Hi, our robot-cell customers keep asking for a pneumatic two-jaw parallel gripper that comes with its fingers. They pick up turned steel parts, 26 to 33 mm across, standing upright and weighing up to 2.75 kg, by friction alone at 6 bar. The fixtures are deep, so the middle of the grip must sit at least 125 mm below the robot's adapter plate. Each jaw moves 8 mm, in 0.035 s. Closing force is 550 N for both jaws together at 6 bar, measured on short fingers. Supply air can be anywhere from 2.5 to 8 bar. Plan on 3,000 a year.

Space is tight. Plugged and with the jaws open, keep it within 125 mm along the jaws, 50 mm front to back and 165 mm tall, and under 800 g with fingers. The adapter plate has four M5 screws on 52 x 32 mm, two 7 mm centring sleeves, and two air outlets 52 mm apart on the centre line, sealed with 5.5 x 1 O-rings. Some customers will bolt it on from the front instead, with two M5 screws 52 mm apart, 20 mm below the plate, and run hoses to M5 fittings. They fit their own switches for open and closed, either 4 mm round magnetic or M8 inductive. The inductive switching points must be adjustable with a part in the grip. It works indoors and dry, IP40, and dusty cells will want an M5 connection for purge air. The cells are guarded, and their stop circuit controls the air valve.

We're a milling and grinding shop. We can pay for small moulds and press tools, but no large dies, and two fitters put everything together by hand.

The designer's answer:

## What the grip has to carry

At 6 bar each finger closes with 550 / 2 = 275 N. At 8 bar that becomes 367 N, and this load sizes the fingers and the guide. The part weighs 2.75 x 9.81 = 27 N.

The reach works against the force. A long finger tilts its jaw, and the tilt adds friction in the guide. I therefore keep two figures apart: the force on short fingers, which the brief rates, and the force at the tips supplied.

Heights below run from the mounting face towards the fingertips.

## Getting 550 N out of a shallow body

| Choice | Option | Sized at the limits | Result |
|---|---|---|---|
| Cylinder | Oval piston, 39 x 31 | 577 N closing pull in a body 42 deep | Chosen |
| | Round piston, 36 | With the same 5.5 walls and 2.6 of plugs: 49.6 deep, 543 N | Uses the whole depth for less pull |
| Drive | Wedge between the jaws | One piston moves both jaws equally | Chosen |
| | Two pistons, racks and pinion | 275 N needs a 24.2 bore before friction; two side by side are 48.4 before any wall | Too deep; stacked over a 20 mm guide, at least 68 high |
| Slope | 8 in 13 | 577 / tan(31.6° + 5.7°) = 757 N | Chosen |
| | 8 in 8 | 577 / tan(45° + 5.7°) = 472 N | Misses 550 N |
| | 8 in 20 | About 1,100 N | 7 mm more piston travel, and more air |
| Guide | Three ribs a side | About 9 MPa peak | Chosen |
| | One rib a side | About 28 MPa | Too much for a greased slide on a coating |

The 5.7° is a friction coefficient of 0.1. Guide friction comes off the 757 N. I estimate 636 N left on short fingers and 490 N at the long tips.

The oval bore, with corners of radius 12.5, has 1,075 mm². Opening uses all of it: 645 N at 6 bar. Closing loses the area of the 12 mm stem. That gives the weaker stroke to the grip, and I accept it because the estimated 636 N is above the 550 N asked, which the force test has to confirm.

## Wedge and stem

The wedge has two slanted wings, 11.5 wide on necks of 5.5, which run in T-slots in the jaws. Their outer faces push the jaws open and their inner faces pull them shut. Closing at 8 bar, each wing carries about 630 N on some 31 mm² at the least engagement, or 20 MPa. That is light for hardened steel.

The stem runs in a PTFE-lined bush, 12 x 14 x 6. Bush and rod seal sit in a boss that stands 8 mm into the cylinder, and the piston is dished to go over it. The boss is also the opening stop, and the cover is the closing stop. Gaps of 0.3 and 0.4 mm remain over the rest of the piston, so air reaches that area at once.

## Guiding a jaw with a long finger

The grip is 138 mm from the mounting face and the closed wedge about 31. The moment is 367 N x 0.107 m = 39 N m. With the jaw fully open, about 37 mm of its length is still guided. Spread over three ribs a side, 3.1 mm deep in contact, the peak is about 9 MPa.

The housing's hard coat grows about 12 µm outward on each flank. Each jaw is then ground to its own coated housing, with 0.005 to 0.01 mm of play a flank. Jaws are therefore not interchangeable.

## Fingers and the upright part

The tips carry 120° notches, 14 wide. Closed, they meet a part of 23.6 mm. Parts up to 28 mm rest on the notch flats, and larger ones on the notch edges. A 33 mm part has 2.4 mm of clearance each side when open.

The shank is 15.7 x 16. At the foot, 367 N x 73.5 mm gives about 42 MPa, and the tip bends about 0.14 mm. Two M5 screws and two sleeves hold each finger. The inner screw lies under the shank, so its head sits 40.5 mm up, at the bottom of a 9 mm bore that the key enters from the tip end.

## Air and switches

The front M5 ports are 40 apart. Slanted 2 mm drillings join them to M3 feed holes in the mounting face, so hoses or the adapter plate can supply either chamber. A third M5 port purges the wedge room. All five are plugged on delivery.

Two magnets in the piston face two C-slots for 4 mm switches. M8 switches sit in clamp brackets and look at a steel cam in each jaw, across 0.8 mm. The cam is a nut on a screw turned from the jaw's end, so it can be set while a part is held. A hollow screw then locks it. Until a switch goes in, a plastic blank of 8 x 26 fills each bracket; slackening the bracket's front screw frees it. The body has no cables or hoses of its own.

## Pieces at 3,000 a year

| Piece | Material | Process and what it asks |
|---|---|---|
| Housing | 7075-T6 | Milled; guide broached, so it runs straight through; hard anodised |
| Cylinder cover | 7075-T6 | Milled from plate in two set-ups, anodised |
| Piston | 7075-T6 | Milled; rim, grooves and pilot in one set-up |
| Wedge hook, base jaws | 16MnCr5 | Milled soft, case-hardened, ground where they run |
| Fingers | 7075-T6 | Profiled from 16 mm flat bar, drilled from the ends |
| Cover plate | Stainless 304 | Laser-cut, countersunk |
| Switch cams | Sintered steel | Pressed along the screw axis, tapped |
| Cam lock screws | Stainless 303 | Turned, hexagon broached through |
| Sensor brackets | PA6-GF30 | Injection moulded; 0.6° draft, two slides |
| Switch blanks | PA6 | Turned from rod, ends chamfered |
| Cover gasket | NBR | Moulded ring |
| Centring sleeves | Stainless 420 | Turned, hardened, ground |
| Label | PET | Die-cut |

Bought parts are the X-rings, O-ring, guide strip, bush, magnets, sealing ball, plugs, washers, screws and the check valve for the closing line.

## Putting it together by hand

1. Press in the ball, fit the rod seal and press in the bush.
2. Fit the cams and slide in the jaws, 11.3 mm outward of closed.
3. Feed the wedge in from the finger side. As it sinks, it draws both jaws home.
4. Screw the piston to the stem, then fit gasket, cover and cover plate.
5. Leak-test through the ports, then add plugs, brackets with their blanks, sleeves and label, and fit the fingers.

For service, with no part in the grip, first shut off and vent the supply, then open the bleed on the closing line's check valve: air trapped behind the piston could throw the cover off. Four screws then free the cover and one more frees the piston.

## Check against the brief

- **Closing force, 550 N:** to be tested; estimated 636 N on short fingers.
- **Payload, 2.75 kg at 6 bar:** to be tested. On the largest part, 490 N at the tips presses the notch edges with 490 / cos 25° = 541 N in all. Friction of 0.1 then holds about 54 N against 27 N. That leaves roughly 1 g for acceleration.
- **Parts of 26 to 33 mm:** met, but above 28 mm the notch edges may mark the part.
- **Stroke, 8 mm a jaw:** missed slightly; play between wedge and jaw takes about 0.05 mm off it, which leaves 7.95 mm. The housing's boss must be 0.1 mm shorter to win it back.
- **Stroke time, 0.035 s:** to be tested. Opening takes 14 cm³ at 7 bar absolute, or 2.8 l/s of free air through 2 mm drillings.
- **Supply, 2.5 to 8 bar:** to be tested for motion at 2.5 bar and for leaks at 8. Below about 3 bar the full payload would slip: at 2.5 bar friction holds 54 x 2.5 / 6 = 23 N against 27 N. This stays open: the cell needs a pressure switch that blocks lifting, or the buyer must name a lower payload for low pressure.
- **Reach, 125 mm:** met, 138 mm.
- **Envelope:** met, 111 x 45 x 150 mm against 125 x 50 x 165 mm, with the jaws open, plugs in and centring sleeves fitted.
- **Mass, 800 g:** met by estimate, 690 g.
- **Mounting, air connections and purge:** met, with four M5 threads on 52 x 32 mm, two 7 mm sleeves, feed holes 52 mm apart on the centre line, two 5.5 mm holes from the front, 52 mm apart and 20 mm below the plate, and three M5 ports.
- **Switches:** met for fit, with 4.1 mm slots and 8 mm clamp bores, and for adjustment; their signals are to be tested. The magnetic ones slide in from the mounting face, so they go in before the adapter plate. An M8 switch longer than 27.5 mm stands above the mounting face, so the adapter plate must clear it.
- **IP40:** met, as the gaps left are under 1 mm; the widest is 0.4 mm, between cover plate and jaw. Without a blank or a switch, each bracket would leave a 6.8 mm window open. With the jaws open, each cam pocket ends 0.2 mm inside the housing; one 1.6 mm longer would reach 1.4 mm past its end. That length comes off the cam's setting range, which leaves 12.8 mm. The closed signal can therefore end no nearer than 0.7 mm from closed, but the smallest part already stops the jaws at 1.4 mm.
- **Small tools, hand assembly:** met; no piece needs a large die.
- **3,000 a year with two fitters:** to be tested; matching each jaw to its housing is the slow step.

Two weak spots remain. Guide play lets a fingertip rock an estimated 0.05 to 0.1 mm each way across the jaws. And the wedge is too steep to lock itself, so losing air drops the part, and the guard doesn't protect a fitter who sets a switch with a part in the grip. Each gripper therefore comes with a loose pilot-operated check valve with a bleed, to be fitted in the closing line, close to the gripper or its adapter plate, to keep that air in; its holding time and effect on the stroke time have to be tested.

design.py (build123d, millimetres) builds the pieces and their assembly, and ends with product, the parts list, where each made piece names the folder of its shop programs. Its other words: bodies: what moves as one, the first standing still; joins: how the copies of a body hold; joints: a tree, each at 0 in the pose drawn; stops: copies that meet at the end of a range; loops: pins that close a linkage; couples: gears, screws, belts and cables; cables: drawn only; order: each copy with the way it comes from, and how far; show: about six seconds of the product at work; stands: false if it is held, hung or bolted down; mounted: what a wall, door or bench holds; along: threaded on before the wire is fixed; part_of: the larger machine; in_place: wound, tied or threaded where it sits; carries: the load of its use; yearly: how many are made in a year; spec: the ratings, loads, sizes and flows of such a product; drives: what moves each axis; tools: tool points with their payload. Part 1 of 2:

FILE: design.py
"""Pneumatic two-jaw parallel gripper, size 80: oval piston, wedge hook, multi-tooth guide, V-notched fingers."""

from collections import namedtuple
from math import atan, cos, degrees, hypot, pi, radians, sqrt, tan

from build123d import *

# Pieces are drawn with Z from the mounting face to the fingertips and the front at -Y; the assembly hangs fingers down.

Tapped = namedtuple("Tapped", "d pitch drill thread depth")  # size, pitch, tap drill, depth tapped, depth drilled
Oval = namedtuple("Oval", "length width radius")

EDGE = 0.25  # broken edges
LEAD = 0.3  # lead-in of seats and holes
POINT = 140  # drill point

# Housing
LENGTH, HEIGHT = 96, 48
DEPTH = 42
NECK_LENGTH, SHOULDER_Z, SHOULDER_R = 63, 20, 0.5
RECESS_LENGTH, RECESS_Z = 43.2, 5.4
CORNER_BEVEL, MIDDLE_BEVEL, BEVEL_X = 2, 0.5, 12.5
MOUNT_X, MOUNT_Y = 26, 16  # base pattern 52 x 32 of the adapter plate
MOUNT_TAP = Tapped(5, 0.8, 4.2, 10, 29)
MOUNT_CBORE_D, MOUNT_CBORE = 7.5, 20  # for M4 screws from the jaw side
CROSS_Z, CROSS_D, CROSS_CBORE_D, CROSS_CBORE = 20, 5.5, 8.8, 24.5
SLOT_X, SLOT_MOUTH, SLOT_END_Z, SLOT_END_R, SLOT_EDGE = 3, 3.4, 41.2, 1.5, 0.15
SLOT_D, SLOT_SUNK, SLOT_DRILL_Z, SLOT_MILLED = 4.1, 1.65, 38.5, 3.6  # C-slot for 4 mm magnetic switches
LABEL_X, LABEL_Z, LABEL_LENGTH, LABEL_WIDTH = 24.6, 35.1, 24.2, 9.2
LABEL_T, LABEL_SUNK, LABEL_PLAY = 0.3, 0.4, 0.3
SENSOR_HOLE_D, SENSOR_WINDOW_D, SENSOR_LEDGE = 8.5, 6.8, 0.5  # an M8 inductive switch stops on the ledge, 0.8 from its cam

# Cylinder
BORE = Oval(39, 31, 12.5)
BORE_Z, BORE_LEAD = 25.9, 0.5
BOSS_D, BOSS_Z = 18, 17.9
ROD_D, ROD_PLAY, ROD_HOLE_D = 12, 0.03, 12.3  # the stem is f7, and touches only its bush and its seal
BUSH_D, BUSH_H, BUSH_LEAD = 14, 6, 0.3  # one finger alone on the work at 8 bar: 14 MPa mean, 130 at the edge; rated 250
CORD, GROOVE_WIDTH, GROOVE_DEPTH = 1.8, 2.2, 1.5  # X-rings, squeezed 17 %
ROD_RING_BORE = 11.8
ROD_SEAL_Z = 19.8
TRAVEL, STROKE = 13, 8  # of the piston, of each jaw
SLOPE = STROKE / TRAVEL
WEDGE_ANGLE = degrees(atan(SLOPE))

# Air: the port at +X (left, as the gripper hangs) opens, the port at -X closes
PORT_X, PORT_Z = 20, 12
PORT_TAP = Tapped(5, 0.8, 4.2, 6, 9.6)  # M5 pneumatic port for stud ends 4 long (ISO 16030)
PURGE_Z = 44
PURGE_TAP, PURGE_PLUG_LENGTH = Tapped(5, 0.8, 4.2, 6.4, 7.7), 5
AIR_D = 2  # drillings
OPENING_RISER, OPENING_RISER_Z = (18.2, -12.3), 13.5  # upright drilling from the port to the cover
CLOSING_RISER, CLOSING_RISER_Z, CLOSING_RISER_D = (-19, -13), 25.4, 2.3  # upright drilling from the port to the bore floor
BALL_D, BALL_SEAT_D, BALL_SEAT = 2.5, 2.47, 3  # shuts the closing riser, metal on metal; the cover backs it
UNDERCUT_AT, UNDERCUT_D, UNDERCUT_H = (-15.2, -9.9), 10.5, 1  # joins that riser to the bore floor, beyond the guide band's travel
FEED_X, FEED_TAP = MOUNT_X, Tapped(3, 0.5, 2.5, 7, 13.2)  # direct feed, for an O-ring 5.5 x 1 in the adapter plate
FEED_SEAT_D, FEED_SEAT, FEED_PLUG_D, FEED_PLUG_H = 5.4, 2.2, 5, 1.2
LINK_X = 19  # where the drilling from port to direct feed crosses the front face
PLUG_D = 8
PLUG_H, PLUG_RING = 2, 0.6

# Multi-tooth guide
GUIDE_Z, GUIDE_GAP, GUIDE_LEAD = 28, 0.1, 0.5
FLANK_PLAY, COAT_UM = 0.02, 25  # half the coat grows outward; each jaw is ground to its housing's coated guide, to 0.005 to 0.01 a flank
JAW_WIDTH, RIB_HEIGHT, RIB_ROOT, RIB_PITCH, FLANK = 14.6, 3.2, 2.8, 5.4, 15
RIB_ZS = [GUIDE_Z + 2.1 + k * RIB_PITCH for k in range(3)]
WELL, WELL_Z = Oval(41.5, JAW_WIDTH + 2 * GUIDE_GAP, 3.2), 27.5  # takes the wedge when the jaws are closed

# Wedge hook; slanted faces are placed by their X at the level WEDGE_Z
WEDGE_Z, WEDGE_H, WEDGE_LENGTH, WEDGE_WIDTH, WEB = 27.8, 5.4, 37.4, 11.5, 5.5
CORE_X, HOOK_X, WING_IN_X, WING_OUT_X = 9.5, 9.9, 14.5, 19.2
WING_PLAY, WEDGE_GAP, WING_LEAD = 0.025, 0.15, 0.5
STEM_Z, STEM_LEAD, RELIEF_D, RELIEF_W = BOSS_Z - TRAVEL, 0.6, 11.2, 1
STEM_TAP = Tapped(6, 1, 5, 13, 15.5)
STEM_RING_D, STEM_RING_SUNK = 9.4, 1.2  # O-ring 6 x 1.5, squeezed 20 %

# Piston; its shoulder stops on the cover, its dish on the housing's boss
PISTON_PLAY = 0.2  # only the guide band touches the bore
HUB_D, HUB_Z, STOP_D, STOP_Z, PISTON_Z, CROWN_Z = 23, 1.9, 28, 6, 6.3, 12.5
PISTON_SEAL_Z = 8.1
BAND_Z, BAND_W, BAND_T, BAND_PLAY = 10.85, 2, 1, 0.05
PISTON_GROOVES = [(PISTON_SEAL_Z, GROOVE_WIDTH, GROOVE_DEPTH), (BAND_Z, BAND_W + 2 * BAND_PLAY, BAND_T + BAND_PLAY)]
DISH_D = BOSS_D + 0.8
PILOT_D, PILOT_H = STEM_RING_D - 0.1, 1  # enters the stem and squeezes its O-ring
PISTON_HOLE_D, PISTON_CSK_D = 6.4, 13.6
MAGNET_D, MAGNET_H, MAGNET_Y, MAGNET_PLAY = 3, 4, -11.5, 0.1

# Cylinder cover; it bears on the housing all round the gasket
COVER_LENGTH, COVER_TOP_Z = 42.4, 0.2
COVER_SCREW_X, COVER_SCREW_Y, COVER_SEAT_Z, COVER_NOTCH, COVER_HOLE_D = 14.5, 17.5, 3.4, 7.6, 4.3
COVER_TAP = Tapped(4, 0.7, 3.3, 7.3, 9.2)
COVER_RELIEF, COVER_RELIEF_DEPTH, COVER_RELIEF_R = 12, 3.9, 2.7  # a 4 mm switch passes wherever the cover sits on its screws
COVER_ROOM_D, COVER_ROOM_Z = HUB_D + 1, HUB_Z - 0.2
CHANNEL_W, CHANNEL_DEPTH, CHANNEL_ENDS = 2, 2.2, [(9, -6), (17.9, -12)]  # from the cover's room to the opening riser

# Cover gasket: a moulded ring, shut in between a step at the bore's mouth and the cover's spigot
GASKET_W, GASKET_H, GASKET_R = 0.9, 1.5, 0.4
GLAND_STEP, GLAND_W, GLAND_DEPTH, SPIGOT_LEAD = 1.2, 1.35, 1.1, 0.15  # squeezed 27 %, filled 82 %
EAR_R, EAR_ANGLE = 2.5, 24  # an ear takes in the opening riser; gasket and cover fit one way only

# Cover plate
PLATE, PLATE_T, PLATE_PLAY = Oval(42, 32, 3), 1.5, 0.3
WAIST_XS, WAIST_Y = (9, 4.5), 12  # leaves metal round the purge port
PLATE_SCREW_X, PLATE_SCREW_Y, PLATE_HOLE_D, PLATE_CSK_D = 16, 12.3, 2.5, 4.5
PLATE_TAP = Tapped(2, 0.4, 1.6, 4.2, 4.9)

# Base jaw, closed
JAW_FACE_Z, JAW_STEP_X, JAW_OUT_X = 49, 21.6, 47.5
JAW_IN_X, JAW_Z, JAW_STEP_Z = 2, GUIDE_Z + GUIDE_GAP, 46.1
FINGER_SCREW_XS = (26.4, 42.4)
FINGER_TAP = Tapped(5, 0.8, 4.2, 10.8, 12.1)
GREASE_XS, GREASE_D, GREASE_DEPTH = (10, 22, 34), 6, 0.8

# Centring sleeves
SLEEVE_BORE, SLEEVE_LEAD = 5.3, 0.3
FINGER_SEAT_D, FINGER_SEAT, FINGER_SLEEVE_D, FINGER_SLEEVE_H = 8, 2.5, 7.98, 4.8
BODY_SEAT_D, BODY_SEAT, BODY_SLEEVE_D, BODY_SLEEVE_H = 7, 2.5, 6.98, 4

# Switch cam: a nut on a screw that is turned from the jaw's end, through the hollow lock screw that clamps its head
CAM_POCKET, CAM_POCKET_X, CAM_POCKET_Z = Oval(16.8, 10, 1.6), 31.4, 35  # stays inside the housing; the cam's outer edge reaches the switch at any stroke, its inner edge from 0.7 on
CAM_LENGTH, CAM_WIDTH, CAM_R, CAM_SUNK, CAM_PLAY = 4, 6.6, 0.4, 0.2, 0.1
CAM_XS = (37.6, 27)  # as delivered, the left cam signals closed and the right one open
CAM_TAP = Tapped(2.5, 0.45, 2.05, 5, 6)
CAM_SCREW_X, CAM_SCREW_Z, CAM_SCREW_LENGTH, CAM_HEAD_H, CAM_HOLE_D = 42.4, 32.3, 22, 2.5, 2.7
CAM_HOLE_X = CAM_SCREW_X - CAM_SCREW_LENGTH - 0.3  # the screw's tip runs in the pocket's inner wall
LOCK_TAP, LOCK_H, LOCK_KEY = Tapped(6, 0.75, 5.2, 3.8, JAW_OUT_X - CAM_SCREW_X), 2.5, 3

# Finger; heights run from the jaw face
FINGER_LENGTH, FINGER_T, FINGER_R, HEEL_R, FOOT_R = 99, 16, 4, 6, 0.4
FOOT_X, FOOT_H, SHANK_OUT_X, SHANK_IN_X = 47.6, 15.7, 35.5, 19.8
TIP_X, TIP_H, TIP_BEVEL, HEEL = 9.6, 19.6, (1.1, 2), (12, 14)
NOTCH_WIDTH, NOTCH_ANGLE, NOTCH_R = 14, 120, 2.5
NOTCH_DEPTH = NOTCH_WIDTH / 2 / tan(radians(NOTCH_ANGLE / 2))
FINGER_HOLE_D, FINGER_CBORE_D, FINGER_GRIPS = 5.5, 9, (40.5, 10.5)  # for ISO 4762 M5 with plain or knurled heads

# Sensor bracket; X runs from the neck's end face, Z from the bracket's middle
BRACKET_T, BRACKET_H, BRACKET_CORNER = 10.7, 15.5, 0.6
BRACKET_LENGTH, BRACKET_WALL = 40, 2
SENSOR_D, SENSOR_OFFSET = 8, 5  # takes an M8 x 1 switch, 7.79 to 7.97 over its crests (ISO 965)
BLANK_LENGTH = 26  # from the ledge; stands 3 out of the bracket, to be pulled, and ends 1.5 below the mounting face
BRACKET_Z = SHOULDER_Z - BRACKET_H / 2
SENSOR_X = NECK_LENGTH / 2 + SENSOR_OFFSET
SLIT_X, SLIT_W = 3.1, 2
CLAMP_TRAVEL, CLAMP_STOP_YS = 1, (-12.3, -8.8)  # a land in the slit stops the jaw if no switch is fitted
LEAF_T, LEAF_SLIT_W, LEAF_END_Y = 2, 1.5, 8  # the jaw hangs on a leaf behind the bore; about 50 MPa as tightened
JAW_CORE, JAW_CORE_Y, JAW_CORE_Z = Oval(13, 2, 0.8), -11.5, 3.5  # cores out the jaw
BRACKET_SCREW_Y = 11.5
BRACKET_HOLE_D, BRACKET_INNER_HOLE_D, BRACKET_CBORE_D, BRACKET_CBORE = 2.8, 3.2, 5.1, 2.4
BRACKET_TAP = Tapped(2.5, 0.45, 2.05, 5.5, 6.3)  # blind, beside the mounting hole
DRAFT = 0.6

# Ratings
BAR, MOST_BAR, PAYLOAD_KG, STROKE_SECONDS = 6, 8, 2.75, 0.035
CLOSING_N = 550  # both jaws together, with short fingers; friction in the guide leaves about 490 at these tips
PISTON_AREA = BORE.length * BORE.width - (4 - pi) * BORE.radius**2
PUSH_N, PULL_N = PISTON_AREA * BAR / 10, (PISTON_AREA - pi * ROD_D**2 / 4) * BAR / 10
OVERALL = JAW_FACE_Z + FINGER_LENGTH


def four(x, y):
    return [(x, -y), (x, y), (-x, y), (-x, -y)]


def grown(oval, by):
    return Oval(oval.length + 2 * by, oval.width + 2 * by, oval.radius + by)


def slant(x, z):
    """The point at level z on the wedge face that lies at x."""
    return x - (z - WEDGE_Z) * SLOPE, z


def band(x0, x1):
    """The strip between two wedge faces, through the guide's whole height."""
    return [slant(x0, WELL_Z), slant(x1, WELL_Z), slant(x1, HEIGHT), slant(x0, HEIGHT)]


def rib_half(y, play):
    """Half a rib's thickness at y."""
    return RIB_ROOT / 2 - (y - JAW_WIDTH / 2) * tan(radians(FLANK)) - play


def guide_outline(gap, play, floor):
    """The toothed section (y, z): the housing has the gap at roots and tips, the jaw the play on its flanks."""
    root, tip = JAW_WIDTH / 2 + gap, JAW_WIDTH / 2 + RIB_HEIGHT + gap
    teeth = [(y, z + side * rib_half(y, play)) for z in RIB_ZS for y, side in ((root, -1), (tip, -1), (tip, 1), (root, 1))]
    half = [(root, floor), *teeth, (root, JAW_FACE_Z)]
    return half + [(-y, z) for y, z in reversed(half)]


def cover_outline():
    """Corners (x, y, radius) of the cover, relieved over the switch slots."""
    x, y, side, back, corner = COVER_LENGTH / 2, DEPTH / 2, COVER_RELIEF / 2, COVER_RELIEF_DEPTH - DEPTH / 2, 0.4
    return [(x, y, corner), (-x, y, corner), (-x, -y, corner), (-side, -y, corner), (-side, back, COVER_RELIEF_R),
            (side, back, COVER_RELIEF_R), (side, -y, corner), (x, -y, corner)]


def gland_outline():
    """Corners (x, y, radius) of the gasket's step, with its ear between cover screw and recess wall."""
    length, width, radius = grown(BORE, GLAND_STEP)
    x, y, ear = length / 2, width / 2, OPENING_RISER[1] - EAR_R
    bend = x - radius + radius * tan(radians(EAR_ANGLE / 2))
    return [(x, y, radius), (-x, y, radius), (-x, -y, radius), (bend, -y, radius),
            (bend + (y + ear) / tan(radians(EAR_ANGLE)), ear, EAR_R), (x, ear, EAR_R)]


COVER_OUTLINE, GLAND_OUTLINE = cover_outline(), gland_outline()
PLATE_SIDE = [(PLATE.length / 2, PLATE.width / 2), (WAIST_XS[0], PLATE.width / 2), (WAIST_XS[1], WAIST_Y)]
PLATE_OUTLINE = [(sx * x, sy * y, PLATE.radius) for sx, sy in four(1, 1) for x, y in PLATE_SIDE[::sx * sy]]
FINGER_OUTLINE = [
    (SHANK_IN_X, 0, FOOT_R), (FOOT_X, 0, FOOT_R), (FOOT_X, FOOT_H, FOOT_R), (SHANK_OUT_X, FOOT_H, FINGER_R),
    (SHANK_OUT_X, FINGER_LENGTH - HEEL[1], HEEL_R), (SHANK_OUT_X - HEEL[0], FINGER_LENGTH, 0),
    (TIP_X + TIP_BEVEL[0], FINGER_LENGTH, 0), (TIP_X, FINGER_LENGTH - TIP_BEVEL[1], 0),
    (TIP_X, FINGER_LENGTH - TIP_H + TIP_BEVEL[1], 0), (TIP_X + TIP_BEVEL[0], FINGER_LENGTH - TIP_H, 0),
    (SHANK_IN_X, FINGER_LENGTH - TIP_H, FINGER_R),
]
SLOT_MOUTHS = [(slant(x, JAW_STEP_Z)[0], slant(WING_OUT_X, JAW_STEP_Z)[0], width + 2 * WEDGE_GAP) for x, width in ((HOOK_X, WEB), (WING_IN_X, WEDGE_WIDTH))]
WING_TIP_Z = WEDGE_Z + (WING_OUT_X - WING_PLAY - WEDGE_LENGTH / 2) / SLOPE


def rounded(corners):
    """A sketch through corners (x, y, radius)."""
    with BuildSketch() as sketch:
        Polygon(*[(x, y) for x, y, _ in corners], align=None)
        for x, y, radius in corners:
            if radius:
                fillet(sketch.vertices().sort_by_distance((x, y, 0))[0], radius)
    return sketch.sketch


def stepped(*steps, lead=0, point=False):
    """The room of a hole of steps (diameter, depth) along +Z, with a lead-in and the drill's point."""
    profile, start = [(0, 0)], 0
    for d, depth in steps:
        profile += [(d / 2, start), (d / 2, depth)]
        start = depth
    if lead:
        profile[1:2] = [(steps[0][0] / 2 + lead, 0), (steps[0][0] / 2, lead)]
    profile.append((0, start + point * steps[-1][0] / 2 / tan(radians(POINT / 2))))
    with BuildPart(mode=Mode.PRIVATE) as room:
        with BuildSketch(Plane.XZ):
            Polygon(*profile, align=None)
        revolve(axis=Axis.Z)
    return room.part


def tapped(tap, *before, lead=0):
    return stepped(*before, (tap.d, tap.thread), (tap.drill, tap.depth), lead=lead, point=True)


def holes(room, way, mouths):
    """Cuts the room from the part being built, at each mouth, along way."""
    with Locations(*[Plane(mouth, z_dir=way).location for mouth in mouths]):
        add(room, mode=Mode.SUBTRACT)


def level(points, z):
    return [(x, y, z) for x, y in points]


TO_TIPS, TO_BASE, TO_BACK, TO_FRONT = (0, 0, 1), (0, 0, -1), (0, 1, 0), (0, -1, 0)


def slot_mouth():
    """The round-bottomed groove that opens a switch slot."""
    with BuildPart() as groove:
        with BuildSketch(Plane.XZ):
            SlotOverall(SLOT_END_Z, SLOT_MOUTH, rotation=90)
        extrude(amount=-SLOT_MILLED)
        fillet(groove.edges().group_by(Axis.Y)[-1], SLOT_END_R)
    return groove.part


def broken_rim(length, width, edge):
    """What a chamfer takes off the rim of a round-ended pocket that is sunk along +Z."""
    with BuildPart(mode=Mode.PRIVATE) as rim:
        with BuildSketch():
            SlotOverall(length + 2 * edge, width + 2 * edge)
        extrude(amount=edge, both=True)
        chamfer(rim.edges().group_by(Axis.Z)[-1], edge)
    return rim.part


def make_housing():
    front, end, neck, recess = -DEPTH / 2, LENGTH / 2, NECK_LENGTH / 2, RECESS_LENGTH / 2
    mouth, label = slot_mouth(), (LABEL_LENGTH + 2 * LABEL_PLAY, LABEL_WIDTH + 2 * LABEL_PLAY)
    slot_rim, label_rim = broken_rim(SLOT_END_Z, SLOT_MOUTH, SLOT_EDGE), broken_rim(*label, EDGE)
    with BuildPart() as housing:
        # T-shaped body
        with BuildSketch(Plane.XZ) as body:
            half = [(recess, RECESS_Z), (recess, 0), (neck, 0), (neck, SHOULDER_Z), (end, SHOULDER_Z), (end, HEIGHT)]
            Polygon(*half, *[(-x, z) for x, z in reversed(half)], align=None)
            fillet([v for v in body.vertices().group_by(Axis.Y)[2] if abs(v.X) < end - 1], SHOULDER_R)
            chamfer(body.vertices().group_by(Axis.Y)[0], EDGE)
        extrude(amount=DEPTH / 2, both=True)
        chamfer(housing.edges().filter_by(Plane.XZ), EDGE)

        # Corner bevels, and the swept bevel round the jaw face
        for side in (1, -1):
            split(bisect_by=Plane((side * end, 0, HEIGHT - MIDDLE_BEVEL), z_dir=(side, 0, 1)), keep=Keep.BOTTOM)
        for sx, sy in four(1, 1):
            split(bisect_by=Plane((sx * end, sy * (DEPTH / 2 - CORNER_BEVEL), 0), z_dir=(sx, sy, 0)), keep=Keep.BOTTOM)
            for rise in (0, (CORNER_BEVEL - MIDDLE_BEVEL) / (end - BEVEL_X)):
                split(bisect_by=Plane((sx * BEVEL_X, sy * DEPTH / 2, HEIGHT - MIDDLE_BEVEL), z_dir=(sx * rise, sy, 1)), keep=Keep.BOTTOM)

        # Oval bore with the gasket's step and a lead-in, and the boss that holds rod seal and bush
        extrude(Plane.XY.offset(RECESS_Z) * rounded(GLAND_OUTLINE), amount=GLAND_DEPTH, dir=TO_TIPS, mode=Mode.SUBTRACT)
        with BuildSketch(Plane.XY.offset(RECESS_Z)):
            RectangleRounded(*BORE)
        extrude(amount=BORE_Z - RECESS_Z, mode=Mode.SUBTRACT)
        for rise in (BORE_LEAD, -BORE_LEAD):
            with BuildSketch(Plane.XY.offset(RECESS_Z + GLAND_DEPTH + BORE_LEAD - rise)):
                RectangleRounded(*grown(BORE, rise * tan(radians(30))))
        loft(ruled=True, mode=Mode.SUBTRACT)
        with BuildSketch(Plane.XY.offset(BOSS_Z)):
            Circle(BOSS_D / 2)
        extrude(amount=BORE_Z - BOSS_Z)
        holes(stepped((ROD_HOLE_D, GUIDE_Z - BOSS_Z)), TO_TIPS, [(0, 0, BOSS_Z)])
        with Locations((0, 0, ROD_SEAL_Z)):
            Cylinder(ROD_D / 2 + GROOVE_DEPTH, GROOVE_WIDTH, mode=Mode.SUBTRACT)

        # Guide with a lead-in at each end, wedge well, and the seats of bush and cover plate
        with BuildSketch(Plane.YZ):
            Polygon(*guide_outline(GUIDE_GAP, 0, GUIDE_Z), align=None)
        extrude(amount=end, both=True, mode=Mode.SUBTRACT)
        for side in (1, -1):
            for lead in (0, GUIDE_LEAD):
                with BuildSketch(Plane.YZ.offset(side * (end - GUIDE_LEAD + lead))):
                    Polygon(*guide_outline(GUIDE_GAP + lead, -lead / cos(radians(FLANK)), GUIDE_Z - lead), align=None)
            loft(ruled=True, mode=Mode.SUBTRACT)
        with BuildSketch(Plane.XY.offset(WELL_Z)):
            RectangleRounded(*WELL)
        extrude(amount=GUIDE_Z - WELL_Z, mode=Mode.SUBTRACT)
        holes(stepped((BUSH_D, BUSH_H), lead=BUSH_LEAD), TO_BASE, [(0, 0, WELL_Z)])
        with BuildSketch(Plane.XY.offset(HEIGHT)):
            add(rounded(PLATE_OUTLINE))
            offset(amount=PLATE_PLAY)
        extrude(amount=-PLATE_T, mode=Mode.SUBTRACT)
        holes(tapped(PLATE_TAP), TO_BASE, level(four(PLATE_SCREW_X, PLATE_SCREW_Y), HEIGHT - PLATE_T))

        # Mounting from the base, from the jaw side and from the front
        holes(tapped(MOUNT_TAP, (BODY_SEAT_D, BODY_SEAT), lead=LEAD), TO_TIPS, level(four(MOUNT_X, MOUNT_Y), 0))
        holes(stepped((MOUNT_CBORE_D, MOUNT_CBORE)), TO_BASE, level(four(MOUNT_X, MOUNT_Y), HEIGHT))
        for x in (MOUNT_X, -MOUNT_X):
            holes(stepped((CROSS_CBORE_D, CROSS_CBORE), (CROSS_D, DEPTH), lead=EDGE), TO_BACK, [(x, front, CROSS_Z)])
            holes(stepped((BODY_SEAT_D, BODY_SEAT), lead=LEAD), TO_FRONT, [(x, -front, CROSS_Z)])
        holes(tapped(COVER_TAP), TO_TIPS, level(four(COVER_SCREW_X, COVER_SCREW_Y), RECESS_Z))

        # Air ways
        for side in (1, -1):
            holes(tapped(PORT_TAP), TO_BACK, [(side * PORT_X, front, PORT_Z)])
            holes(tapped(FEED_TAP, (FEED_SEAT_D, FEED_SEAT)), TO_TIPS, [(side * FEED_X, 0, 0)])
            link = stepped((AIR_D, hypot(FEED_X - LINK_X, front)), point=True)
            holes(link, (side * (FEED_X - LINK_X), -front, 0), [(side * LINK_X, front, PORT_Z)])
        holes(stepped((AIR_D, OPENING_RISER_Z - RECESS_Z), point=True), TO_TIPS, [(*OPENING_RISER, RECESS_Z)])
        holes(stepped((BALL_SEAT_D, BALL_SEAT), (CLOSING_RISER_D, CLOSING_RISER_Z - RECESS_Z), point=True), TO_TIPS, [(*CLOSING_RISER, RECESS_Z)])
        holes(stepped((UNDERCUT_D, UNDERCUT_H)), TO_BASE, [(*UNDERCUT_AT, BORE_Z)])
        holes(tapped(PURGE_TAP), TO_BACK, [(0, front, PURGE_Z)])
        holes(stepped((AIR_D, DEPTH / 2)), TO_BACK, [(0, front, PURGE_Z)])

        # Switch slots, sensor holes and bracket screws
        for side in (1, -1):
            with Locations((side * SLOT_X, front, SLOT_END_Z / 2)):
                add(mouth, mode=Mode.SUBTRACT)
                add(slot_rim, rotation=(-90, 0, 90), mode=Mode.SUBTRACT)
            holes(stepped((SLOT_D, SLOT_DRILL_Z), point=True), TO_TIPS, [(side * SLOT_X, front + SLOT_SUNK, 0)])
            sensor_hole = stepped((SENSOR_HOLE_D, GUIDE_Z - SENSOR_LEDGE - SHOULDER_Z), (SENSOR_WINDOW_D, GUIDE_Z - SHOULDER_Z))
            holes(sensor_hole, TO_TIPS, [(side * SENSOR_X, 0, SHOULDER_Z)])
            holes(tapped(BRACKET_TAP), (-side, 0, 0), [(side * neck, y, BRACKET_Z) for y in (-BRACKET_SCREW_Y, BRACKET_SCREW_Y)])

        # Label recess with a broken rim
        with BuildSketch(Plane.XZ.offset(DEPTH / 2)):
            with Locations((LABEL_X, LABEL_Z)):
                SlotOverall(*label)
        extrude(amount=-LABEL_SUNK, mode=Mode.SUBTRACT)
        with Locations((LABEL_X, front, LABEL_Z)):
            add(label_rim, rotation=(-90, 0, 0), mode=Mode.SUBTRACT)
    return housing.part


def make_cylinder_cover():
    screws, notch_length = four(COVER_SCREW_X, COVER_SCREW_Y), DEPTH - 2 * COVER_SCREW_Y + COVER_NOTCH
    notch_rim = broken_rim(notch_length, COVER_NOTCH, EDGE)
    with BuildPart() as cover:
        extrude(Plane.XY.offset(COVER_TOP_Z) * rounded(COVER_OUTLINE), amount=RECESS_Z - COVER_TOP_Z, dir=TO_TIPS)
        chamfer(cover.edges().group_by(Axis.Z)[0], EDGE)
        # The seam with the housing, at front and back
        for side in (1, -1):
            split(bisect_by=Plane((0, side * DEPTH / 2, RECESS_Z - EDGE), z_dir=(0, side, 1)), keep=Keep.BOTTOM)
        # Spigot inside the gasket
        with BuildSketch(Plane.XY.offset(RECESS_Z)):
            add(rounded(GLAND_OUTLINE))
            offset(amount=-GLAND_W)
        extrude(amount=STOP_Z - RECESS_Z, dir=TO_TIPS)
        chamfer(cover.edges().group_by(Axis.Z)[-1], SPIGOT_LEAD)
        # Open pockets for the screw heads
        with BuildSketch(Plane.XY.offset(COVER_SEAT_Z)):
            with Locations(*four(COVER_SCREW_X, DEPTH / 2)):
                SlotOverall(notch_length, COVER_NOTCH, rotation=90)
        extrude(amount=-COVER_SEAT_Z, mode=Mode.SUBTRACT)
        with Locations(*level(four(COVER_SCREW_X, DEPTH / 2), COVER_TOP_Z)):
            add(notch_rim, rotation=(0, 0, 90), mode=Mode.SUBTRACT)
        holes(stepped((COVER_HOLE_D, RECESS_Z)), TO_TIPS, level(screws, 0))
        # Room for the piston's hub, and the air channel into it
        holes(stepped((COVER_ROOM_D, STOP_Z - COVER_ROOM_Z), lead=LEAD), TO_BASE, [(0, 0, STOP_Z)])
        with BuildSketch(Plane.XY.offset(STOP_Z)):
            SlotCenterPoint((Vector(CHANNEL_ENDS[0]) + Vector(CHANNEL_ENDS[1])) / 2, CHANNEL_ENDS[0], CHANNEL_W)
        extrude(amount=-CHANNEL_DEPTH, mode=Mode.SUBTRACT)
    return cover.part


def make_cover_gasket():
    with BuildPart() as gasket:
        with BuildSketch():
            add(rounded(GLAND_OUTLINE))
            offset(amount=-GASKET_W, mode=Mode.SUBTRACT)
        extrude(amount=GASKET_H / 2, both=True)
        fillet(gasket.edges().group_by(Axis.Z)[0] + gasket.edges().group_by(Axis.Z)[-1], GASKET_R)
    return gasket.part


def make_piston():
    with BuildPart() as piston:
        with BuildSketch(Plane.XY.offset(PISTON_Z)):
            RectangleRounded(*grown(BORE, -PISTON_PLAY))
        extrude(amount=CROWN_Z - PISTON_Z)
        chamfer(piston.edges().group_by(Axis.Z)[-1], LEAD)
        for d, z in ((STOP_D, STOP_Z), (HUB_D, HUB_Z)):
            with BuildSketch(Plane.XY.offset(z)):
                Circle(d / 2)
            extrude(amount=PISTON_Z - z)
        # Grooves for seal and guide band
        for z, width, depth in PISTON_GROOVES:
            with BuildSketch(Plane.XY.offset(z)):
                RectangleRounded(*BORE)
                RectangleRounded(*grown(BORE, -depth), mode=Mode.SUBTRACT)
            extrude(amount=width / 2, both=True, mode=Mode.SUBTRACT)
        # Dish over the housing's boss, pilot for the stem, screw and magnets
        holes(stepped((DISH_D, CROWN_Z - STEM_Z)), TO_BASE, [(0, 0, CROWN_Z)])
        with BuildSketch(Plane.XY.offset(STEM_Z)):
            Circle(PILOT_D / 2)
        extrude(amount=PILOT_H)
        chamfer(piston.edges(Select.LAST).sort_by(Axis.Z)[-1], LEAD)
        holes(stepped((PISTON_HOLE_D, CROWN_Z), lead=(PISTON_CSK_D - PISTON_HOLE_D) / 2), TO_TIPS, [(0, 0, HUB_Z)])
        holes(stepped((MAGNET_D + MAGNET_PLAY, MAGNET_H + MAGNET_PLAY)), TO_BASE, [(x, MAGNET_Y, CROWN_Z) for x in (SLOT_X, -SLOT_X)])
    return piston.part


def make_wedge_hook():
    top, rod = WEDGE_Z + WEDGE_H, (ROD_D - ROD_PLAY) / 2
    with BuildPart() as wedge:
        # One wing, with a lead-in and a groove on each side for the jaw's hooks
        with BuildSketch(Plane.XZ):
            Polygon((0, WEDGE_Z), (WEDGE_LENGTH / 2, WEDGE_Z), (WEDGE_LENGTH / 2, WING_TIP_Z), slant(WING_OUT_X - WING_PLAY, top), (0, top), align=None)
        extrude(amount=WEDGE_WIDTH / 2, both=True)
        with BuildSketch(Plane.YZ.offset(HOOK_X)):
            with Locations((WEDGE_WIDTH / 2, WEDGE_Z), (-WEDGE_WIDTH / 2, WEDGE_Z)):
                RegularPolygon(WING_LEAD, 4)
        extrude(amount=WEDGE_LENGTH / 2, mode=Mode.SUBTRACT)
        for side in (1, -1):
            with BuildSketch(Plane.XZ.offset(side * WEB / 2)):
                Polygon(*band(CORE_X, WING_IN_X + WING_PLAY), align=None)
            extrude(amount=side * WEDGE_WIDTH, mode=Mode.SUBTRACT)
        mirror(about=Plane.YZ)
        # Stem, with a lead-in for the rod seal and a grinding relief
        with BuildSketch(Plane.XZ):
            Polygon((0, STEM_Z), (rod - STEM_LEAD * tan(radians(30)), STEM_Z), (rod, STEM_Z + STEM_LEAD), (rod, WEDGE_Z - RELIEF_W),
                    (RELIEF_D / 2, WEDGE_Z - RELIEF_W), (RELIEF_D / 2, WEDGE_Z), (0, WEDGE_Z), align=None)
        revolve(axis=Axis.Z)
        holes(tapped(STEM_TAP, (STEM_RING_D, PILOT_H + STEM_RING_SUNK)), TO_TIPS, [(0, 0, STEM_Z)])
    return wedge.part


def make_base_jaw():
    with BuildPart() as jaw:
        # Toothed bar, with a lead-in on every flank at the end that enters the guide
        for lead in (LEAD, 0):
            with BuildSketch(Plane.YZ.offset(JAW_IN_X + LEAD - lead)):
                Polygon(*guide_outline(-lead, FLANK_PLAY + lead / cos(radians(FLANK)), JAW_Z + lead), align=None)
        loft(ruled=True)
        extrude(jaw.faces().sort_by(Axis.X)[-1], amount=JAW_OUT_X - JAW_IN_X - LEAD)
        # Bevels at the ends of the ribs, and grease pockets across them
        tip = JAW_WIDTH / 2 + RIB_HEIGHT
        with BuildSketch():
            with Locations(*[(x, y) for x in (JAW_IN_X, JAW_OUT_X) for y in (tip, -tip)]):
                RegularPolygon(2 * LEAD, 4)
            with Locations(*[(x, side * (tip - GREASE_DEPTH + GREASE_D / 2)) for x in GREASE_XS for side in (1, -1)]):
                Circle(GREASE_D / 2)
        extrude(amount=HEIGHT, mode=Mode.SUBTRACT)
        # Step under the cover plate
        with Locations((JAW_STEP_X, 0, JAW_STEP_Z)):
            Box(JAW_STEP_X, DEPTH, HEIGHT, align=(Align.MAX, Align.CENTER, Align.MIN), mode=Mode.SUBTRACT)
        # Slanted T-slot: room for the wedge's core, throat, wing slot
        for x0, x1, width in ((0, HOOK_X, WEDGE_WIDTH), (0, WING_OUT_X, WEB), (WING_IN_X, WING_OUT_X, WEDGE_WIDTH)):
            with BuildSketch(Plane.XZ):
                Polygon(*band(x0, x1), align=None)
            extrude(amount=width / 2 + WEDGE_GAP, both=True, mode=Mode.SUBTRACT)
        # Lead-ins where the wing and its neck enter
        for x0, x1, width in SLOT_MOUTHS:
            with BuildSketch(Plane.XY.offset(JAW_STEP_Z)):
                with Locations(((x0 + x1) / 2, 0)):
                    RectangleRounded(x1 - x0 + 2 * WING_LEAD, width + 2 * WING_LEAD, 2 * WING_LEAD)
            extrude(amount=1.5 * WING_LEAD, dir=TO_BASE, taper=45, mode=Mode.SUBTRACT)
        # Finger screws, cam pocket, and the hole for cam screw and lock screw
        holes(tapped(FINGER_TAP, (FINGER_SEAT_D, FINGER_SEAT), lead=LEAD), TO_BASE, [(x, 0, JAW_FACE_Z) for x in FINGER_SCREW_XS])
        with BuildSketch(Plane.XY.offset(JAW_Z)):
            with Locations((CAM_POCKET_X, 0)):
                RectangleRounded(*CAM_POCKET)
        extrude(amount=CAM_POCKET_Z - JAW_Z, mode=Mode.SUBTRACT)
        steps = (LOCK_TAP.d, LOCK_TAP.thread), (LOCK_TAP.drill, LOCK_TAP.depth), (CAM_HOLE_D, JAW_OUT_X - CAM_HOLE_X)
        holes(stepped(*steps, point=True), (-1, 0, 0), [(JAW_OUT_X, 0, CAM_SCREW_Z)])
    return jaw.part


def make_cover_plate():
    with BuildPart() as plate:
        with BuildSketch():
            add(rounded(PLATE_OUTLINE))
        extrude(amount=PLATE_T)
        with Locations(*level(four(PLATE_SCREW_X, PLATE_SCREW_Y), PLATE_T)):
            CounterSinkHole(PLATE_HOLE_D / 2, PLATE_CSK_D / 2, counter_sink_angle=90)
    return plate.part


def make_finger():
    notch = [(TIP_X, -NOTCH_WIDTH / 2, 0), (TIP_X + NOTCH_DEPTH, 0, NOTCH_R), (TIP_X, NOTCH_WIDTH / 2, 0)]
    with BuildPart() as finger:
        extrude(Plane.XZ * rounded(FINGER_OUTLINE), amount=FINGER_T / 2, both=True)
        chamfer(finger.edges().filter_by(Plane.XZ), EDGE)
        extrude(rounded(notch), amount=FINGER_LENGTH, dir=TO_TIPS, mode=Mode.SUBTRACT)
        for x, grip in zip(FINGER_SCREW_XS, FINGER_GRIPS):
            holes(stepped((FINGER_SEAT_D, FINGER_SEAT), (FINGER_HOLE_D, grip), (FINGER_CBORE_D, FINGER_LENGTH), lead=LEAD), TO_TIPS, [(x, 0, 0)])
    return finger.part


def bracket_block():
    with BuildPart() as block:
        Box(BRACKET_T, BRACKET_LENGTH, BRACKET_H, align=(Align.MIN, Align.CENTER, Align.CENTER))
        draft(block.faces().filter_by(Axis.X, reverse=True), Plane.YZ.offset(BRACKET_CORNER), DRAFT)
        chamfer([e for e in block.edges() if e.center().X > 1], EDGE)
        # Bevels behind the parting line clear the fillet at the housing's shoulder
        for side in (1, -1):
            split(bisect_by=Plane((BRACKET_CORNER, 0, side * BRACKET_H / 2), z_dir=(-1, 0, side)), keep=Keep.BOTTOM)
            split(bisect_by=Plane((BRACKET_CORNER, side * BRACKET_LENGTH / 2, 0), z_dir=(-EDGE, side, 0)), keep=Keep.BOTTOM)
    return block.part


def bracket_clamp_room():
    """The sensor bore, its two slits and the jaw's core, from the bracket's middle up, with draft."""
    mouth, jaw, spread = -BRACKET_LENGTH / 2 - 1, SLIT_X + SLIT_W, BRACKET_H * tan(radians(DRAFT))
    stop, (y0, y1) = SLIT_X + CLAMP_TRAVEL, CLAMP_STOP_YS
    with BuildPart() as room:
        for z, by in ((0, 0), (BRACKET_H, spread)):
            with BuildSketch(Plane.XY.offset(z)):
                Polygon((jaw + by, mouth), (jaw + by, y0 + by), (stop + by, y0 + by), (stop + by, y1 - by),
                        (jaw + by, y1 - by), (jaw + by, 0), (SLIT_X - by, 0), (SLIT_X - by, mouth), align=None)
        loft(ruled=True)
        for z, by in ((0, 0), (BRACKET_H, spread)):
            with BuildSketch(Plane.XY.offset(z)):
                with Locations((BRACKET_T - LEAF_T - LEAF_SLIT_W / 2, LEAF_END_Y / 2)):
                    SlotOverall(LEAF_END_Y + 2 * by, LEAF_SLIT_W + 2 * by, rotation=90)
        loft(ruled=True)
        for z, by in ((JAW_CORE_Z, 0), (BRACKET_H, spread)):
            with BuildSketch(Plane.XY.offset(z)):
                with Locations(((jaw + BRACKET_T) / 2, JAW_CORE_Y)):
                    RectangleRounded(*grown(JAW_CORE, by), rotation=90)
        loft(ruled=True)
        # Broken lips along the slit's mouth
        with BuildSketch(Plane.XZ.offset(-mouth)):
            with Locations((SLIT_X + SLIT_W / 2, BRACKET_H / 2)):
                RegularPolygon((SLIT_W + spread) / 2 + EDGE, 4)
        extrude(amount=mouth - y0)
        with Locations((SENSOR_OFFSET, 0, 0)):
            Cone(SENSOR_D / 2, SENSOR_D / 2 + spread, BRACKET_H, align=(Align.CENTER, Align.CENTER, Align.MIN))
    return room.part


def core_pin(x, d, depth):
    """Adds a drafted pin at both bracket screws, from x along X."""
    with Locations(*[Plane((x, y, 0), z_dir=(depth, 0, 0)) for y in (-BRACKET_SCREW_Y, BRACKET_SCREW_Y)]):
        Cone(d / 2 + abs(depth) * tan(radians(DRAFT)), d / 2, abs(depth), align=(Align.CENTER, Align.CENTER, Align.MIN))


def bracket_cores():
    """The bracket's hollows that open toward the housing, and those that open outward."""
    inside, rib, meet = BRACKET_H - 2 * BRACKET_WALL, 0.6 * BRACKET_WALL, SLIT_X + CLAMP_TRAVEL / 2
    with BuildPart() as inner:
        # A stepped pocket round the boss of the fixing screw
        for start, floor in ((SENSOR_D / 2, LEAF_T + LEAF_SLIT_W), (LEAF_END_Y, BRACKET_CBORE / 2)):
            with BuildSketch(Plane.YZ):
                with Locations((start + BRACKET_WALL, 0)):
                    RectangleRounded(BRACKET_LENGTH / 2 - 2 * BRACKET_WALL - start, inside, 1, align=(Align.MIN, Align.CENTER))
                with Locations((BRACKET_SCREW_Y, 0)):
                    Circle(BRACKET_INNER_HOLE_D / 2 + rib, mode=Mode.SUBTRACT)
                    Rectangle(BRACKET_SCREW_Y, rib, align=(Align.MAX, Align.CENTER), mode=Mode.SUBTRACT)
            extrude(amount=BRACKET_T - BRACKET_WALL - floor, taper=DRAFT)
        core_pin(0, BRACKET_INNER_HOLE_D, meet)
    with BuildPart() as outer:
        core_pin(BRACKET_T, BRACKET_HOLE_D, meet - BRACKET_T)
        core_pin(BRACKET_T, BRACKET_CBORE_D, -BRACKET_CBORE)
    return inner.part, outer.part


def make_sensor_bracket():
    """The front screw draws the slit shut on the sensor; the rear screw holds the bracket."""
    block, clamp_room, cores = bracket_block(), bracket_clamp_room(), bracket_cores()
    with BuildPart() as bracket:
        add(block)
        add(clamp_room, mode=Mode.SUBTRACT)
        mirror(clamp_room, about=Plane.XY, mode=Mode.SUBTRACT)
        for core in cores:
            add(core, mode=Mode.SUBTRACT)
    return bracket.part


def make_switch_blank():
    """Stands in for an M8 switch, and keeps its window shut."""
    with BuildPart() as blank:
        Cylinder(SENSOR_D / 2, BLANK_LENGTH, align=(Align.CENTER, Align.CENTER, Align.MIN))
        chamfer(blank.edges().filter_by(GeomType.CIRCLE), LEAD)
    return blank.part


def make_switch_cam():
    """Z is the screw's axis, and the switch lies toward -Y."""
    face, foot = JAW_Z + CAM_SUNK - CAM_SCREW_Z, CAM_POCKET_Z - CAM_PLAY - CAM_SCREW_Z
    with BuildPart() as cam:
        with BuildSketch():
            with Locations((0, (face + foot) / 2)):
                RectangleRounded(CAM_WIDTH, foot - face, CAM_R)
        extrude(amount=CAM_LENGTH / 2, both=True)
        Hole(CAM_TAP.d / 2)
    return cam.part


def make_cam_lock_screw():
    with BuildPart() as screw:
        with BuildSketch():
            Circle(LOCK_TAP.d / 2)
            RegularPolygon(LOCK_KEY / sqrt(3), 6, mode=Mode.SUBTRACT)
        extrude(amount=-LOCK_H)
        chamfer(screw.edges().filter_by(GeomType.CIRCLE), LEAD)
    return screw.part


def sleeve(d, height):
    with BuildPart() as ring:
        with BuildSketch():
            Circle(d / 2)
        extrude(amount=height)
        chamfer(ring.edges().filter_by(GeomType.CIRCLE), SLEEVE_LEAD)
        Hole(SLEEVE_BORE / 2)
    return ring.part


def make_finger_sleeve():
    return sleeve(FINGER_SLEEVE_D, FINGER_SLEEVE_H)


def make_body_sleeve():
    return sleeve(BODY_SLEEVE_D, BODY_SLEEVE_H)


def make_label():
    with BuildPart() as label:
        with BuildSketch():
            SlotOverall(LABEL_LENGTH, LABEL_WIDTH)
        extrude(amount=LABEL_T)
    return label.part


# Bought parts


def socket_screw(d, length, head, key, key_depth):
    """A screw with a hexagon socket; head is its outline (radius, z) from the shank up."""
    top = head[-1][1]
    with BuildPart() as screw:
        with BuildSketch(Plane.XZ):
            Polygon((0, -length), (0.4 * d, -length), (d / 2, 0.1 * d - length), *head, (0, top), align=None)
        revolve(axis=Axis.Z)
        with BuildSketch(Plane.XY.offset(top)):
            RegularPolygon(key / sqrt(3), 6)
        extrude(amount=-key_depth, mode=Mode.SUBTRACT)
    return screw.part


def cap_screw(d, length, head_d, head_h, key):
    return socket_screw(d, length, [(d / 2, 0), (head_d / 2, 0), (head_d / 2, 0.9 * head_h), (head_d / 2 - 0.1 * head_h, head_h)], key, 0.75 * key)


def countersunk_screw(d, length, key):
    return socket_screw(d, length, [(d / 2, -0.62 * d), (1.12 * d, 0)], key, 0.45 * d)


def button_screw(length):
    """ISO 7380 M2.5."""
    with BuildPart() as screw:
        add(socket_screw(2.5, length, [(1.25, 0), (2.35, 0), (2.35, 1.4)], 1.5, 1))
        fillet(screw.edges().filter_by(GeomType.CIRCLE).sort_by(Axis.Z)[-1], 1.2)
    return screw.part


def make_purge_plug():
    with BuildPart() as plug:
        Cylinder(PURGE_TAP.d / 2, PURGE_PLUG_LENGTH, align=(Align.CENTER, Align.CENTER, Align.MAX))
        chamfer(plug.edges().filter_by(GeomType.CIRCLE), 0.4)
        # Hexalobular socket T10
        with BuildSketch() as socket:
            Circle(1.4)
            with PolarLocations(1.55, 6):
                Circle(0.55, mode=Mode.SUBTRACT)
            fillet([v for v in socket.vertices() if hypot(v.X, v.Y) > 1.3], 0.2)
        extrude(amount=-1.8, mode=Mode.SUBTRACT)
    return plug.part


def sealing_washer(bore, d):
    with BuildPart() as ring:
        with BuildSketch():
            Circle(d / 2)
            Circle(bore / 2, mode=Mode.SUBTRACT)
        extrude(amount=PLUG_RING)
    return ring.part


def x_section():
    with BuildSketch() as section:
        RectangleRounded(CORD, CORD, 0.2 * CORD)
        with PolarLocations(0.7 * CORD, 4):
            Circle(0.3 * CORD, mode=Mode.SUBTRACT)
    return section.sketch


def make_piston_seal():
    middle = grown(BORE, CORD / 2 - GROOVE_DEPTH)
    section, path = Plane.XZ * Pos(middle.length / 2, 0) * x_section(), RectangleRounded(*middle).wire()
    with BuildPart() as seal:
        sweep(section, path)
    return seal.part


def make_rod_seal():
    section = Plane.XZ * Pos((ROD_RING_BORE + CORD) / 2, 0) * x_section()
    with BuildPart() as seal:
        revolve(section, axis=Axis.Z)
    return seal.part


def make_guide_band():
    """A strip laid round the piston, with a gap of 1 at the back."""
    with BuildPart() as strip:
        with BuildSketch():
            RectangleRounded(*grown(BORE, -BAND_PLAY))
            RectangleRounded(*grown(BORE, -BAND_PLAY - BAND_T), mode=Mode.SUBTRACT)
            Rectangle(1, BORE.width, align=(Align.CENTER, Align.MIN), mode=Mode.SUBTRACT)
        extrude(amount=BAND_W / 2, both=True)
    return strip.part


def make_rod_bush():
    """A wrapped bush (ISO 3547); its joint lies at the front, away from the load."""
    with BuildPart() as bush:
        with BuildSketch():
            Circle(BUSH_D / 2)
        extrude(amount=BUSH_H)
        chamfer(bush.edges().filter_by(GeomType.CIRCLE), BUSH_LEAD)
        Hole(ROD_D / 2)
        Box(0.2, BUSH_D, BUSH_H, align=(Align.CENTER, Align.MAX, Align.MIN), mode=Mode.SUBTRACT)
    return bush.part


def hung(x, y, z):
    """A point of the gripper in the product's frame."""
    return [-x, y, OVERALL - z]


def seat(point, way):
    """The place of a screw whose shank points along way."""
    return Location(Plane(point, z_dir=-Vector(way), x_dir=(0, 1, 0) if way[0] else (1, 0, 0)))

if __name__ == "__main__":
    hang = Location((0, 0, OVERALL), (0, 180, 0))
    sides = [hang, hang * Rot(0, 0, 180)]  # left, right
    jaw, finger, cam, bracket = make_base_jaw(), make_finger(), make_switch_cam(), make_sensor_bracket()
    finger_sleeve, body_sleeve, lock_screw, blank = make_finger_sleeve(), make_body_sleeve(), make_cam_lock_screw(), make_switch_blank()
    port_washer, feed_washer = sealing_washer(5.1, 7.8), sealing_washer(3.1, 5)
    long_screw, short_screw, cover_screw = cap_screw(5, 50, 8.5, 5, 4), cap_screw(5, 20, 8.5, 5, 4), cap_screw(4, 8, 7, 2.8, 2.5)
    plate_screw, cam_screw, bracket_screw = countersunk_screw(2, 5, 1.3), cap_screw(CAM_TAP.d, CAM_SCREW_LENGTH, 4.5, CAM_HEAD_H, 2), button_screw(12)
    port_plug, feed_plug = cap_screw(5, 4, PLUG_D, PLUG_H, 2.5), cap_screw(3, 4, FEED_PLUG_D, FEED_PLUG_H, 1.5)
    magnet = Cylinder(MAGNET_D / 2, MAGNET_H, align=(Align.CENTER, Align.CENTER, Align.MIN))
    inward, bracket_seat = (-1, 0, 0), NECK_LENGTH / 2 + BRACKET_T - BRACKET_CBORE
    piston_screw_z = HUB_Z + PISTON_CSK_D / 2 - 1.12 * STEM_TAP.d
    assembly = Compound(children=[
        hang * make_housing(),  # Housing-1
        hang * make_cylinder_cover(),  # Cylinder cover-1
        hang * Pos(0, 0, RECESS_Z + GLAND_DEPTH / 2) * make_cover_gasket(),  # Cover gasket-1
        *[hang * seat(p, TO_TIPS) * cover_screw for p in level(four(COVER_SCREW_X, COVER_SCREW_Y), COVER_SEAT_Z)],  # Cover screw
        hang * make_piston(),  # Piston-1
        hang * Pos(0, 0, PISTON_SEAL_Z) * make_piston_seal(),  # Piston seal-1
        hang * Pos(0, 0, BAND_Z) * make_guide_band(),  # Guide band-1
        *[hang * Pos(x, MAGNET_Y, CROWN_Z - MAGNET_H - MAGNET_PLAY) * magnet for x in (SLOT_X, -SLOT_X)],  # Magnet
        hang * seat((0, 0, piston_screw_z), TO_TIPS) * countersunk_screw(6, 14, 4),  # Piston screw-1
        hang * Pos(0, 0, STEM_Z + PILOT_H + STEM_RING_SUNK / 2) * Torus(3.75, 0.75),  # Stem O-ring-1
        hang * Pos(0, 0, ROD_SEAL_Z) * make_rod_seal(),  # Rod seal-1
        hang * Pos(0, 0, WELL_Z - BUSH_H) * make_rod_bush(),  # Rod bush-1
        hang * make_wedge_hook(),  # Wedge hook-1
        *[side * jaw for side in sides],  # Base jaw
        *[side * seat((x, 0, CAM_SCREW_Z), inward) * cam for side, x in zip(sides, CAM_XS)],  # Switch cam
        *[side * seat((CAM_SCREW_X, 0, CAM_SCREW_Z), inward) * cam_screw for side in sides],  # Cam screw
        *[side * seat((CAM_SCREW_X + CAM_HEAD_H + LOCK_H, 0, CAM_SCREW_Z), inward) * lock_screw for side in sides],  # Cam lock screw
        hang * Pos(0, 0, HEIGHT - PLATE_T) * make_cover_plate(),  # Cover plate-1
        *[hang * seat(p, TO_BASE) * plate_screw for p in level(four(PLATE_SCREW_X, PLATE_SCREW_Y), HEIGHT)],  # Plate screw
        *[side * Pos(x, 0, JAW_FACE_Z - FINGER_SEAT) * finger_sleeve for side in sides for x in FINGER_SCREW_XS],  # Finger sleeve
        *[side * Pos(0, 0, JAW_FACE_Z) * finger for side in sides],  # Finger
        *[side * Pos(FINGER_SCREW_XS[0], 0, JAW_FACE_Z + FINGER_GRIPS[0]) * long_screw for side in sides],  # Long finger screw
        *[side * Pos(FINGER_SCREW_XS[1], 0, JAW_FACE_Z + FINGER_GRIPS[1]) * short_screw for side in sides],  # Short finger screw
        hang * Location((NECK_LENGTH / 2, 0, BRACKET_Z)) * bracket,  # Sensor bracket-1
        hang * Location((-NECK_LENGTH / 2, 0, BRACKET_Z), (0, 180, 0)) * bracket,  # Sensor bracket-2
        *[hang * seat(p, (-p[0], 0, 0)) * bracket_screw for p in level(four(bracket_seat, BRACKET_SCREW_Y), BRACKET_Z)],  # Bracket screw
        *[hang * Pos(x, 0, GUIDE_Z - SENSOR_LEDGE - BLANK_LENGTH) * blank for x in (SENSOR_X, -SENSOR_X)],  # Switch blank
        *[hang * seat((x, -DEPTH / 2, PORT_Z), TO_BACK) * port_washer for x in (PORT_X, -PORT_X)],  # Port washer
        *[hang * seat((x, -DEPTH / 2 - PLUG_RING, PORT_Z), TO_BACK) * port_plug for x in (PORT_X, -PORT_X)],  # Port plug
        *[hang * seat((x, 0, FEED_SEAT), TO_TIPS) * feed_washer for x in (FEED_X, -FEED_X)],  # Feed washer
        *[hang * seat((x, 0, FEED_SEAT - PLUG_RING), TO_TIPS) * feed_plug for x in (FEED_X, -FEED_X)],  # Feed plug
        hang * seat((0, 0.1 - DEPTH / 2, PURGE_Z), TO_BACK) * make_purge_plug(),  # Purge plug-1
        hang * Pos(*CLOSING_RISER, RECESS_Z + BALL_SEAT / 2) * Sphere(BALL_D / 2),  # Sealing ball-1
        *[hang * Pos(x, MOUNT_Y, BODY_SEAT - BODY_SLEEVE_H) * body_sleeve for x in (MOUNT_X, -MOUNT_X)],  # Body sleeve
        hang * seat((LABEL_X, LABEL_SUNK - DEPTH / 2, LABEL_Z), TO_BACK) * make_label(),  # Label-1
    ])


def copies(name, *numbers):
    return [f"{name}-{n}" for n in numbers]


def jaw_body(n):
    single = ("Base jaw", "Cam lock screw", "Finger", "Long finger screw", "Short finger screw")
    return [f"{name}-{n}" for name in single] + copies("Finger sleeve", 2 * n - 1, 2 * n)


def jaw_group(n):
    return [f"{name}-{n}" for name in ("Base jaw", "Switch cam", "Cam screw", "Cam lock screw")]


def cam_range(n):
    """From the cam's place as delivered to the ends of its pocket; outward counts plus."""
    return [CAM_POCKET_X + side * (CAM_POCKET.length - CAM_LENGTH) / 2 - CAM_XS[n - 1] for side in (-1, 1)]


def cam_joints(n, hand, way):
    """A switching point is set by hand, with the lock screw slackened."""
    line = {"on": f"{hand} jaw", "at": hung(-way[0] * CAM_SCREW_X, 0, CAM_SCREW_Z), "axis": way}
    return [
        {"name": f"{hand} cam screw", "type": "hinge", "moves": f"{hand} cam screw", **line, "range": [-360 * x / CAM_TAP.pitch for x in cam_range(n)[::-1]],
         "holds_by": [f"Cam lock screw-{n}", f"Cam screw-{n}"]},
        {"name": f"{hand} cam", "type": "slide", "moves": f"{hand} cam", **line, "range": cam_range(n)},
    ]


def male(tap, length):
    return [{"male": True, "d": tap.d, "pitch": tap.pitch, "from": [0, 0, 0], "to": [0, 0, -length]}]


def put(names, way, travel, **more):
    return {"put": names, "from": way, "travel": travel, **more}


ABOVE, BELOW, LEFT, RIGHT, FRONT = [0, 0, 1], [0, 0, -1], [-1, 0, 0], [1, 0, 0], [0, -1, 0]
HANDS = [(1, "left", LEFT), (2, "right", RIGHT)]
ENTRY = (JAW_STEP_Z - WEDGE_Z) * SLOPE
WING_MIDDLE = slant((WING_IN_X + WING_OUT_X) / 2, WEDGE_Z + 0.75 * WEDGE_H)
CHAMPAGNE = "#c9b98c anodised aluminium"

product = {
    "name": "Pneumatic two-jaw parallel gripper, size 80",
    "yearly": 3000,
    "pieces": {
        "Housing": {"folder": "housing", "material": "aluminium 7075-T6", "finish": CHAMPAGNE},
        "Cylinder cover": {"folder": "cylinder_cover", "material": "aluminium 7075-T6", "finish": CHAMPAGNE},
        "Cover gasket": {"folder": "cover_gasket", "material": "rubber NBR", "finish": "black rubber"},
        "Piston": {"folder": "piston", "material": "aluminium 7075-T6", "finish": "anodised aluminium"},
        "Wedge hook": {"folder": "wedge_hook", "material": "case-hardening steel 16MnCr5", "finish": "steel"},
        "Base jaw": {"folder": "base_jaw", "material": "case-hardening steel 16MnCr5", "finish": "blackened steel",
                     "threads": [{"male": False, "d": LOCK_TAP.d, "pitch": LOCK_TAP.pitch, "from": [JAW_OUT_X, 0, CAM_SCREW_Z], "to": [JAW_OUT_X - LOCK_TAP.thread, 0, CAM_SCREW_Z]}]},
        "Switch cam": {"folder": "switch_cam", "material": "sintered steel", "finish": "blackened steel"},
        "Cam lock screw": {"folder": "cam_lock_screw", "material": "stainless steel 303", "finish": "stainless steel", "threads": male(LOCK_TAP, LOCK_H)},
        "Cover plate": {"folder": "cover_plate", "material": "stainless steel 304", "finish": "stainless steel"},
        "Finger": {"folder": "finger", "material": "aluminium 7075-T6", "finish": "#e4e5e7 anodised aluminium"},
        "Finger sleeve": {"folder": "finger_sleeve", "material": "stainless steel 420", "finish": "stainless steel"},
        "Body sleeve": {"folder": "body_sleeve", "material": "stainless steel 420", "finish": "stainless steel"},
        "Sensor bracket": {"folder": "sensor_bracket", "material": "PA6-GF30", "finish": "#3c3e40 plastic"},
        "Switch blank": {"folder": "switch_blank", "material": "PA6", "finish": "#3c3e40 plastic"},
        "Label": {"folder": "label", "material": "PET", "finish": "#0b3d66 plastic"},
        "Piston seal": {"bought": "X-ring seal 34.5 x 1.8, NBR 70", "material": "rubber NBR", "finish": "black rubber", "grams": 0.4},
        "Rod seal": {"bought": "X-ring seal 11.8 x 1.8, NBR 70", "material": "rubber NBR", "finish": "black rubber", "grams": 0.15},
        "Guide band": {"bought": "piston guide strip 2 x 1, carbon-filled PTFE, cut to length", "material": "PTFE", "finish": "#4a4a4a plastic", "grams": 0.5},
        "Rod bush": {"bought": "wrapped composite bush 12 x 14 x 6", "material": "mild steel strip with sintered bronze and PTFE lining", "finish": "tin-plated steel", "grams": 1.8},
        "Stem O-ring": {"bought": "ORING 6x1.5"},
        "Magnet": {"bought": "MAGNET 3x4"},
        "Sealing ball": {"bought": "BALL 2.5"},
        "Piston screw": {"bought": "ISO10642 M6x14"},
        "Plate screw": {"bought": "ISO10642 M2x5"},
        "Cam screw": {"bought": "ISO4762 M2.5x22", "finish": "stainless steel"},
        "Bracket screw": {"bought": "ISO7380 M2.5x12", "finish": "stainless steel"},
        "Long finger screw": {"bought": "ISO4762 M5x50"},
        "Short finger screw": {"bought": "ISO4762 M5x20"},
        "Cover screw": {"bought": "low-head socket cap screw DIN 7984 M4x8", "material": "steel", "finish": "zinc steel", "grams": 1.5, "threads": male(COVER_TAP, 8)},
        "Port plug": {"bought": "pneumatic blanking plug M5, hexagon socket 2.5, nickel-plated brass", "material": "brass", "finish": "#f0f0f0 nickel", "grams": 1.4, "threads": male(PORT_TAP, 4)},
        "Port washer": {"bought": "sealing washer M5, 5.1 x 7.8 x 0.6, polyamide", "material": "PA6", "finish": "white plastic", "grams": 0.02},
        "Feed plug": {"bought": "pneumatic blanking plug M3, hexagon socket 1.5, nickel-plated brass", "material": "brass", "finish": "nickel", "grams": 0.4, "threads": male(FEED_TAP, 4)},
        "Feed washer": {"bought": "sealing washer M3, 3.1 x 5 x 0.6, polyamide", "material": "PA6", "finish": "white plastic", "grams": 0.01},
        "Purge plug": {"bought": "set screw DIN 34827 M5x5, hexalobular socket T10, with locking patch", "material": "steel", "finish": "#6a6a6c steel", "grams": 0.55, "threads": male(PURGE_TAP, PURGE_PLUG_LENGTH)},
    },
    "bodies": {
        "housing": ["Housing-1"],
        "piston": ["Piston-1", "Piston seal-1", "Guide band-1", "Piston screw-1", "Stem O-ring-1", "Wedge hook-1", *copies("Magnet", 1, 2)],
        "left jaw": jaw_body(1),
        "right jaw": jaw_body(2),
        **{f"{hand} cam": [f"Switch cam-{n}"] for n, hand, _ in HANDS},
        **{f"{hand} cam screw": [f"Cam screw-{n}"] for n, hand, _ in HANDS},
    },
    # Every fixing screw has threadlocker, and the bracket screws a locking patch; these aren't listed as joins
    # Torques in N m: piston screw 8, finger screws 6, cover screws 2, cam lock screws 0.8, plate screws 0.3, bracket screws 0.1.
    # The front bracket screws are tightened on the blanks, and slackened to change a blank for a switch.
    "joins": [
        ["Sealing ball-1", "Housing-1", "press"],
        ["Rod bush-1", "Housing-1", "press"],
        ["Label-1", "Housing-1", "glue"],
        *[[name, "Housing-1", "rests"] for name in copies("Body sleeve", 1, 2)],  # a slip fit, shut in by the robot's adapter plate
        *[[name, "Piston-1", "glue"] for name in copies("Magnet", 1, 2)],
        *[[f"Switch blank-{n}", f"Sensor bracket-{n}", "press"] for n in (1, 2)],  # gripped by the bracket's clamp
    ],
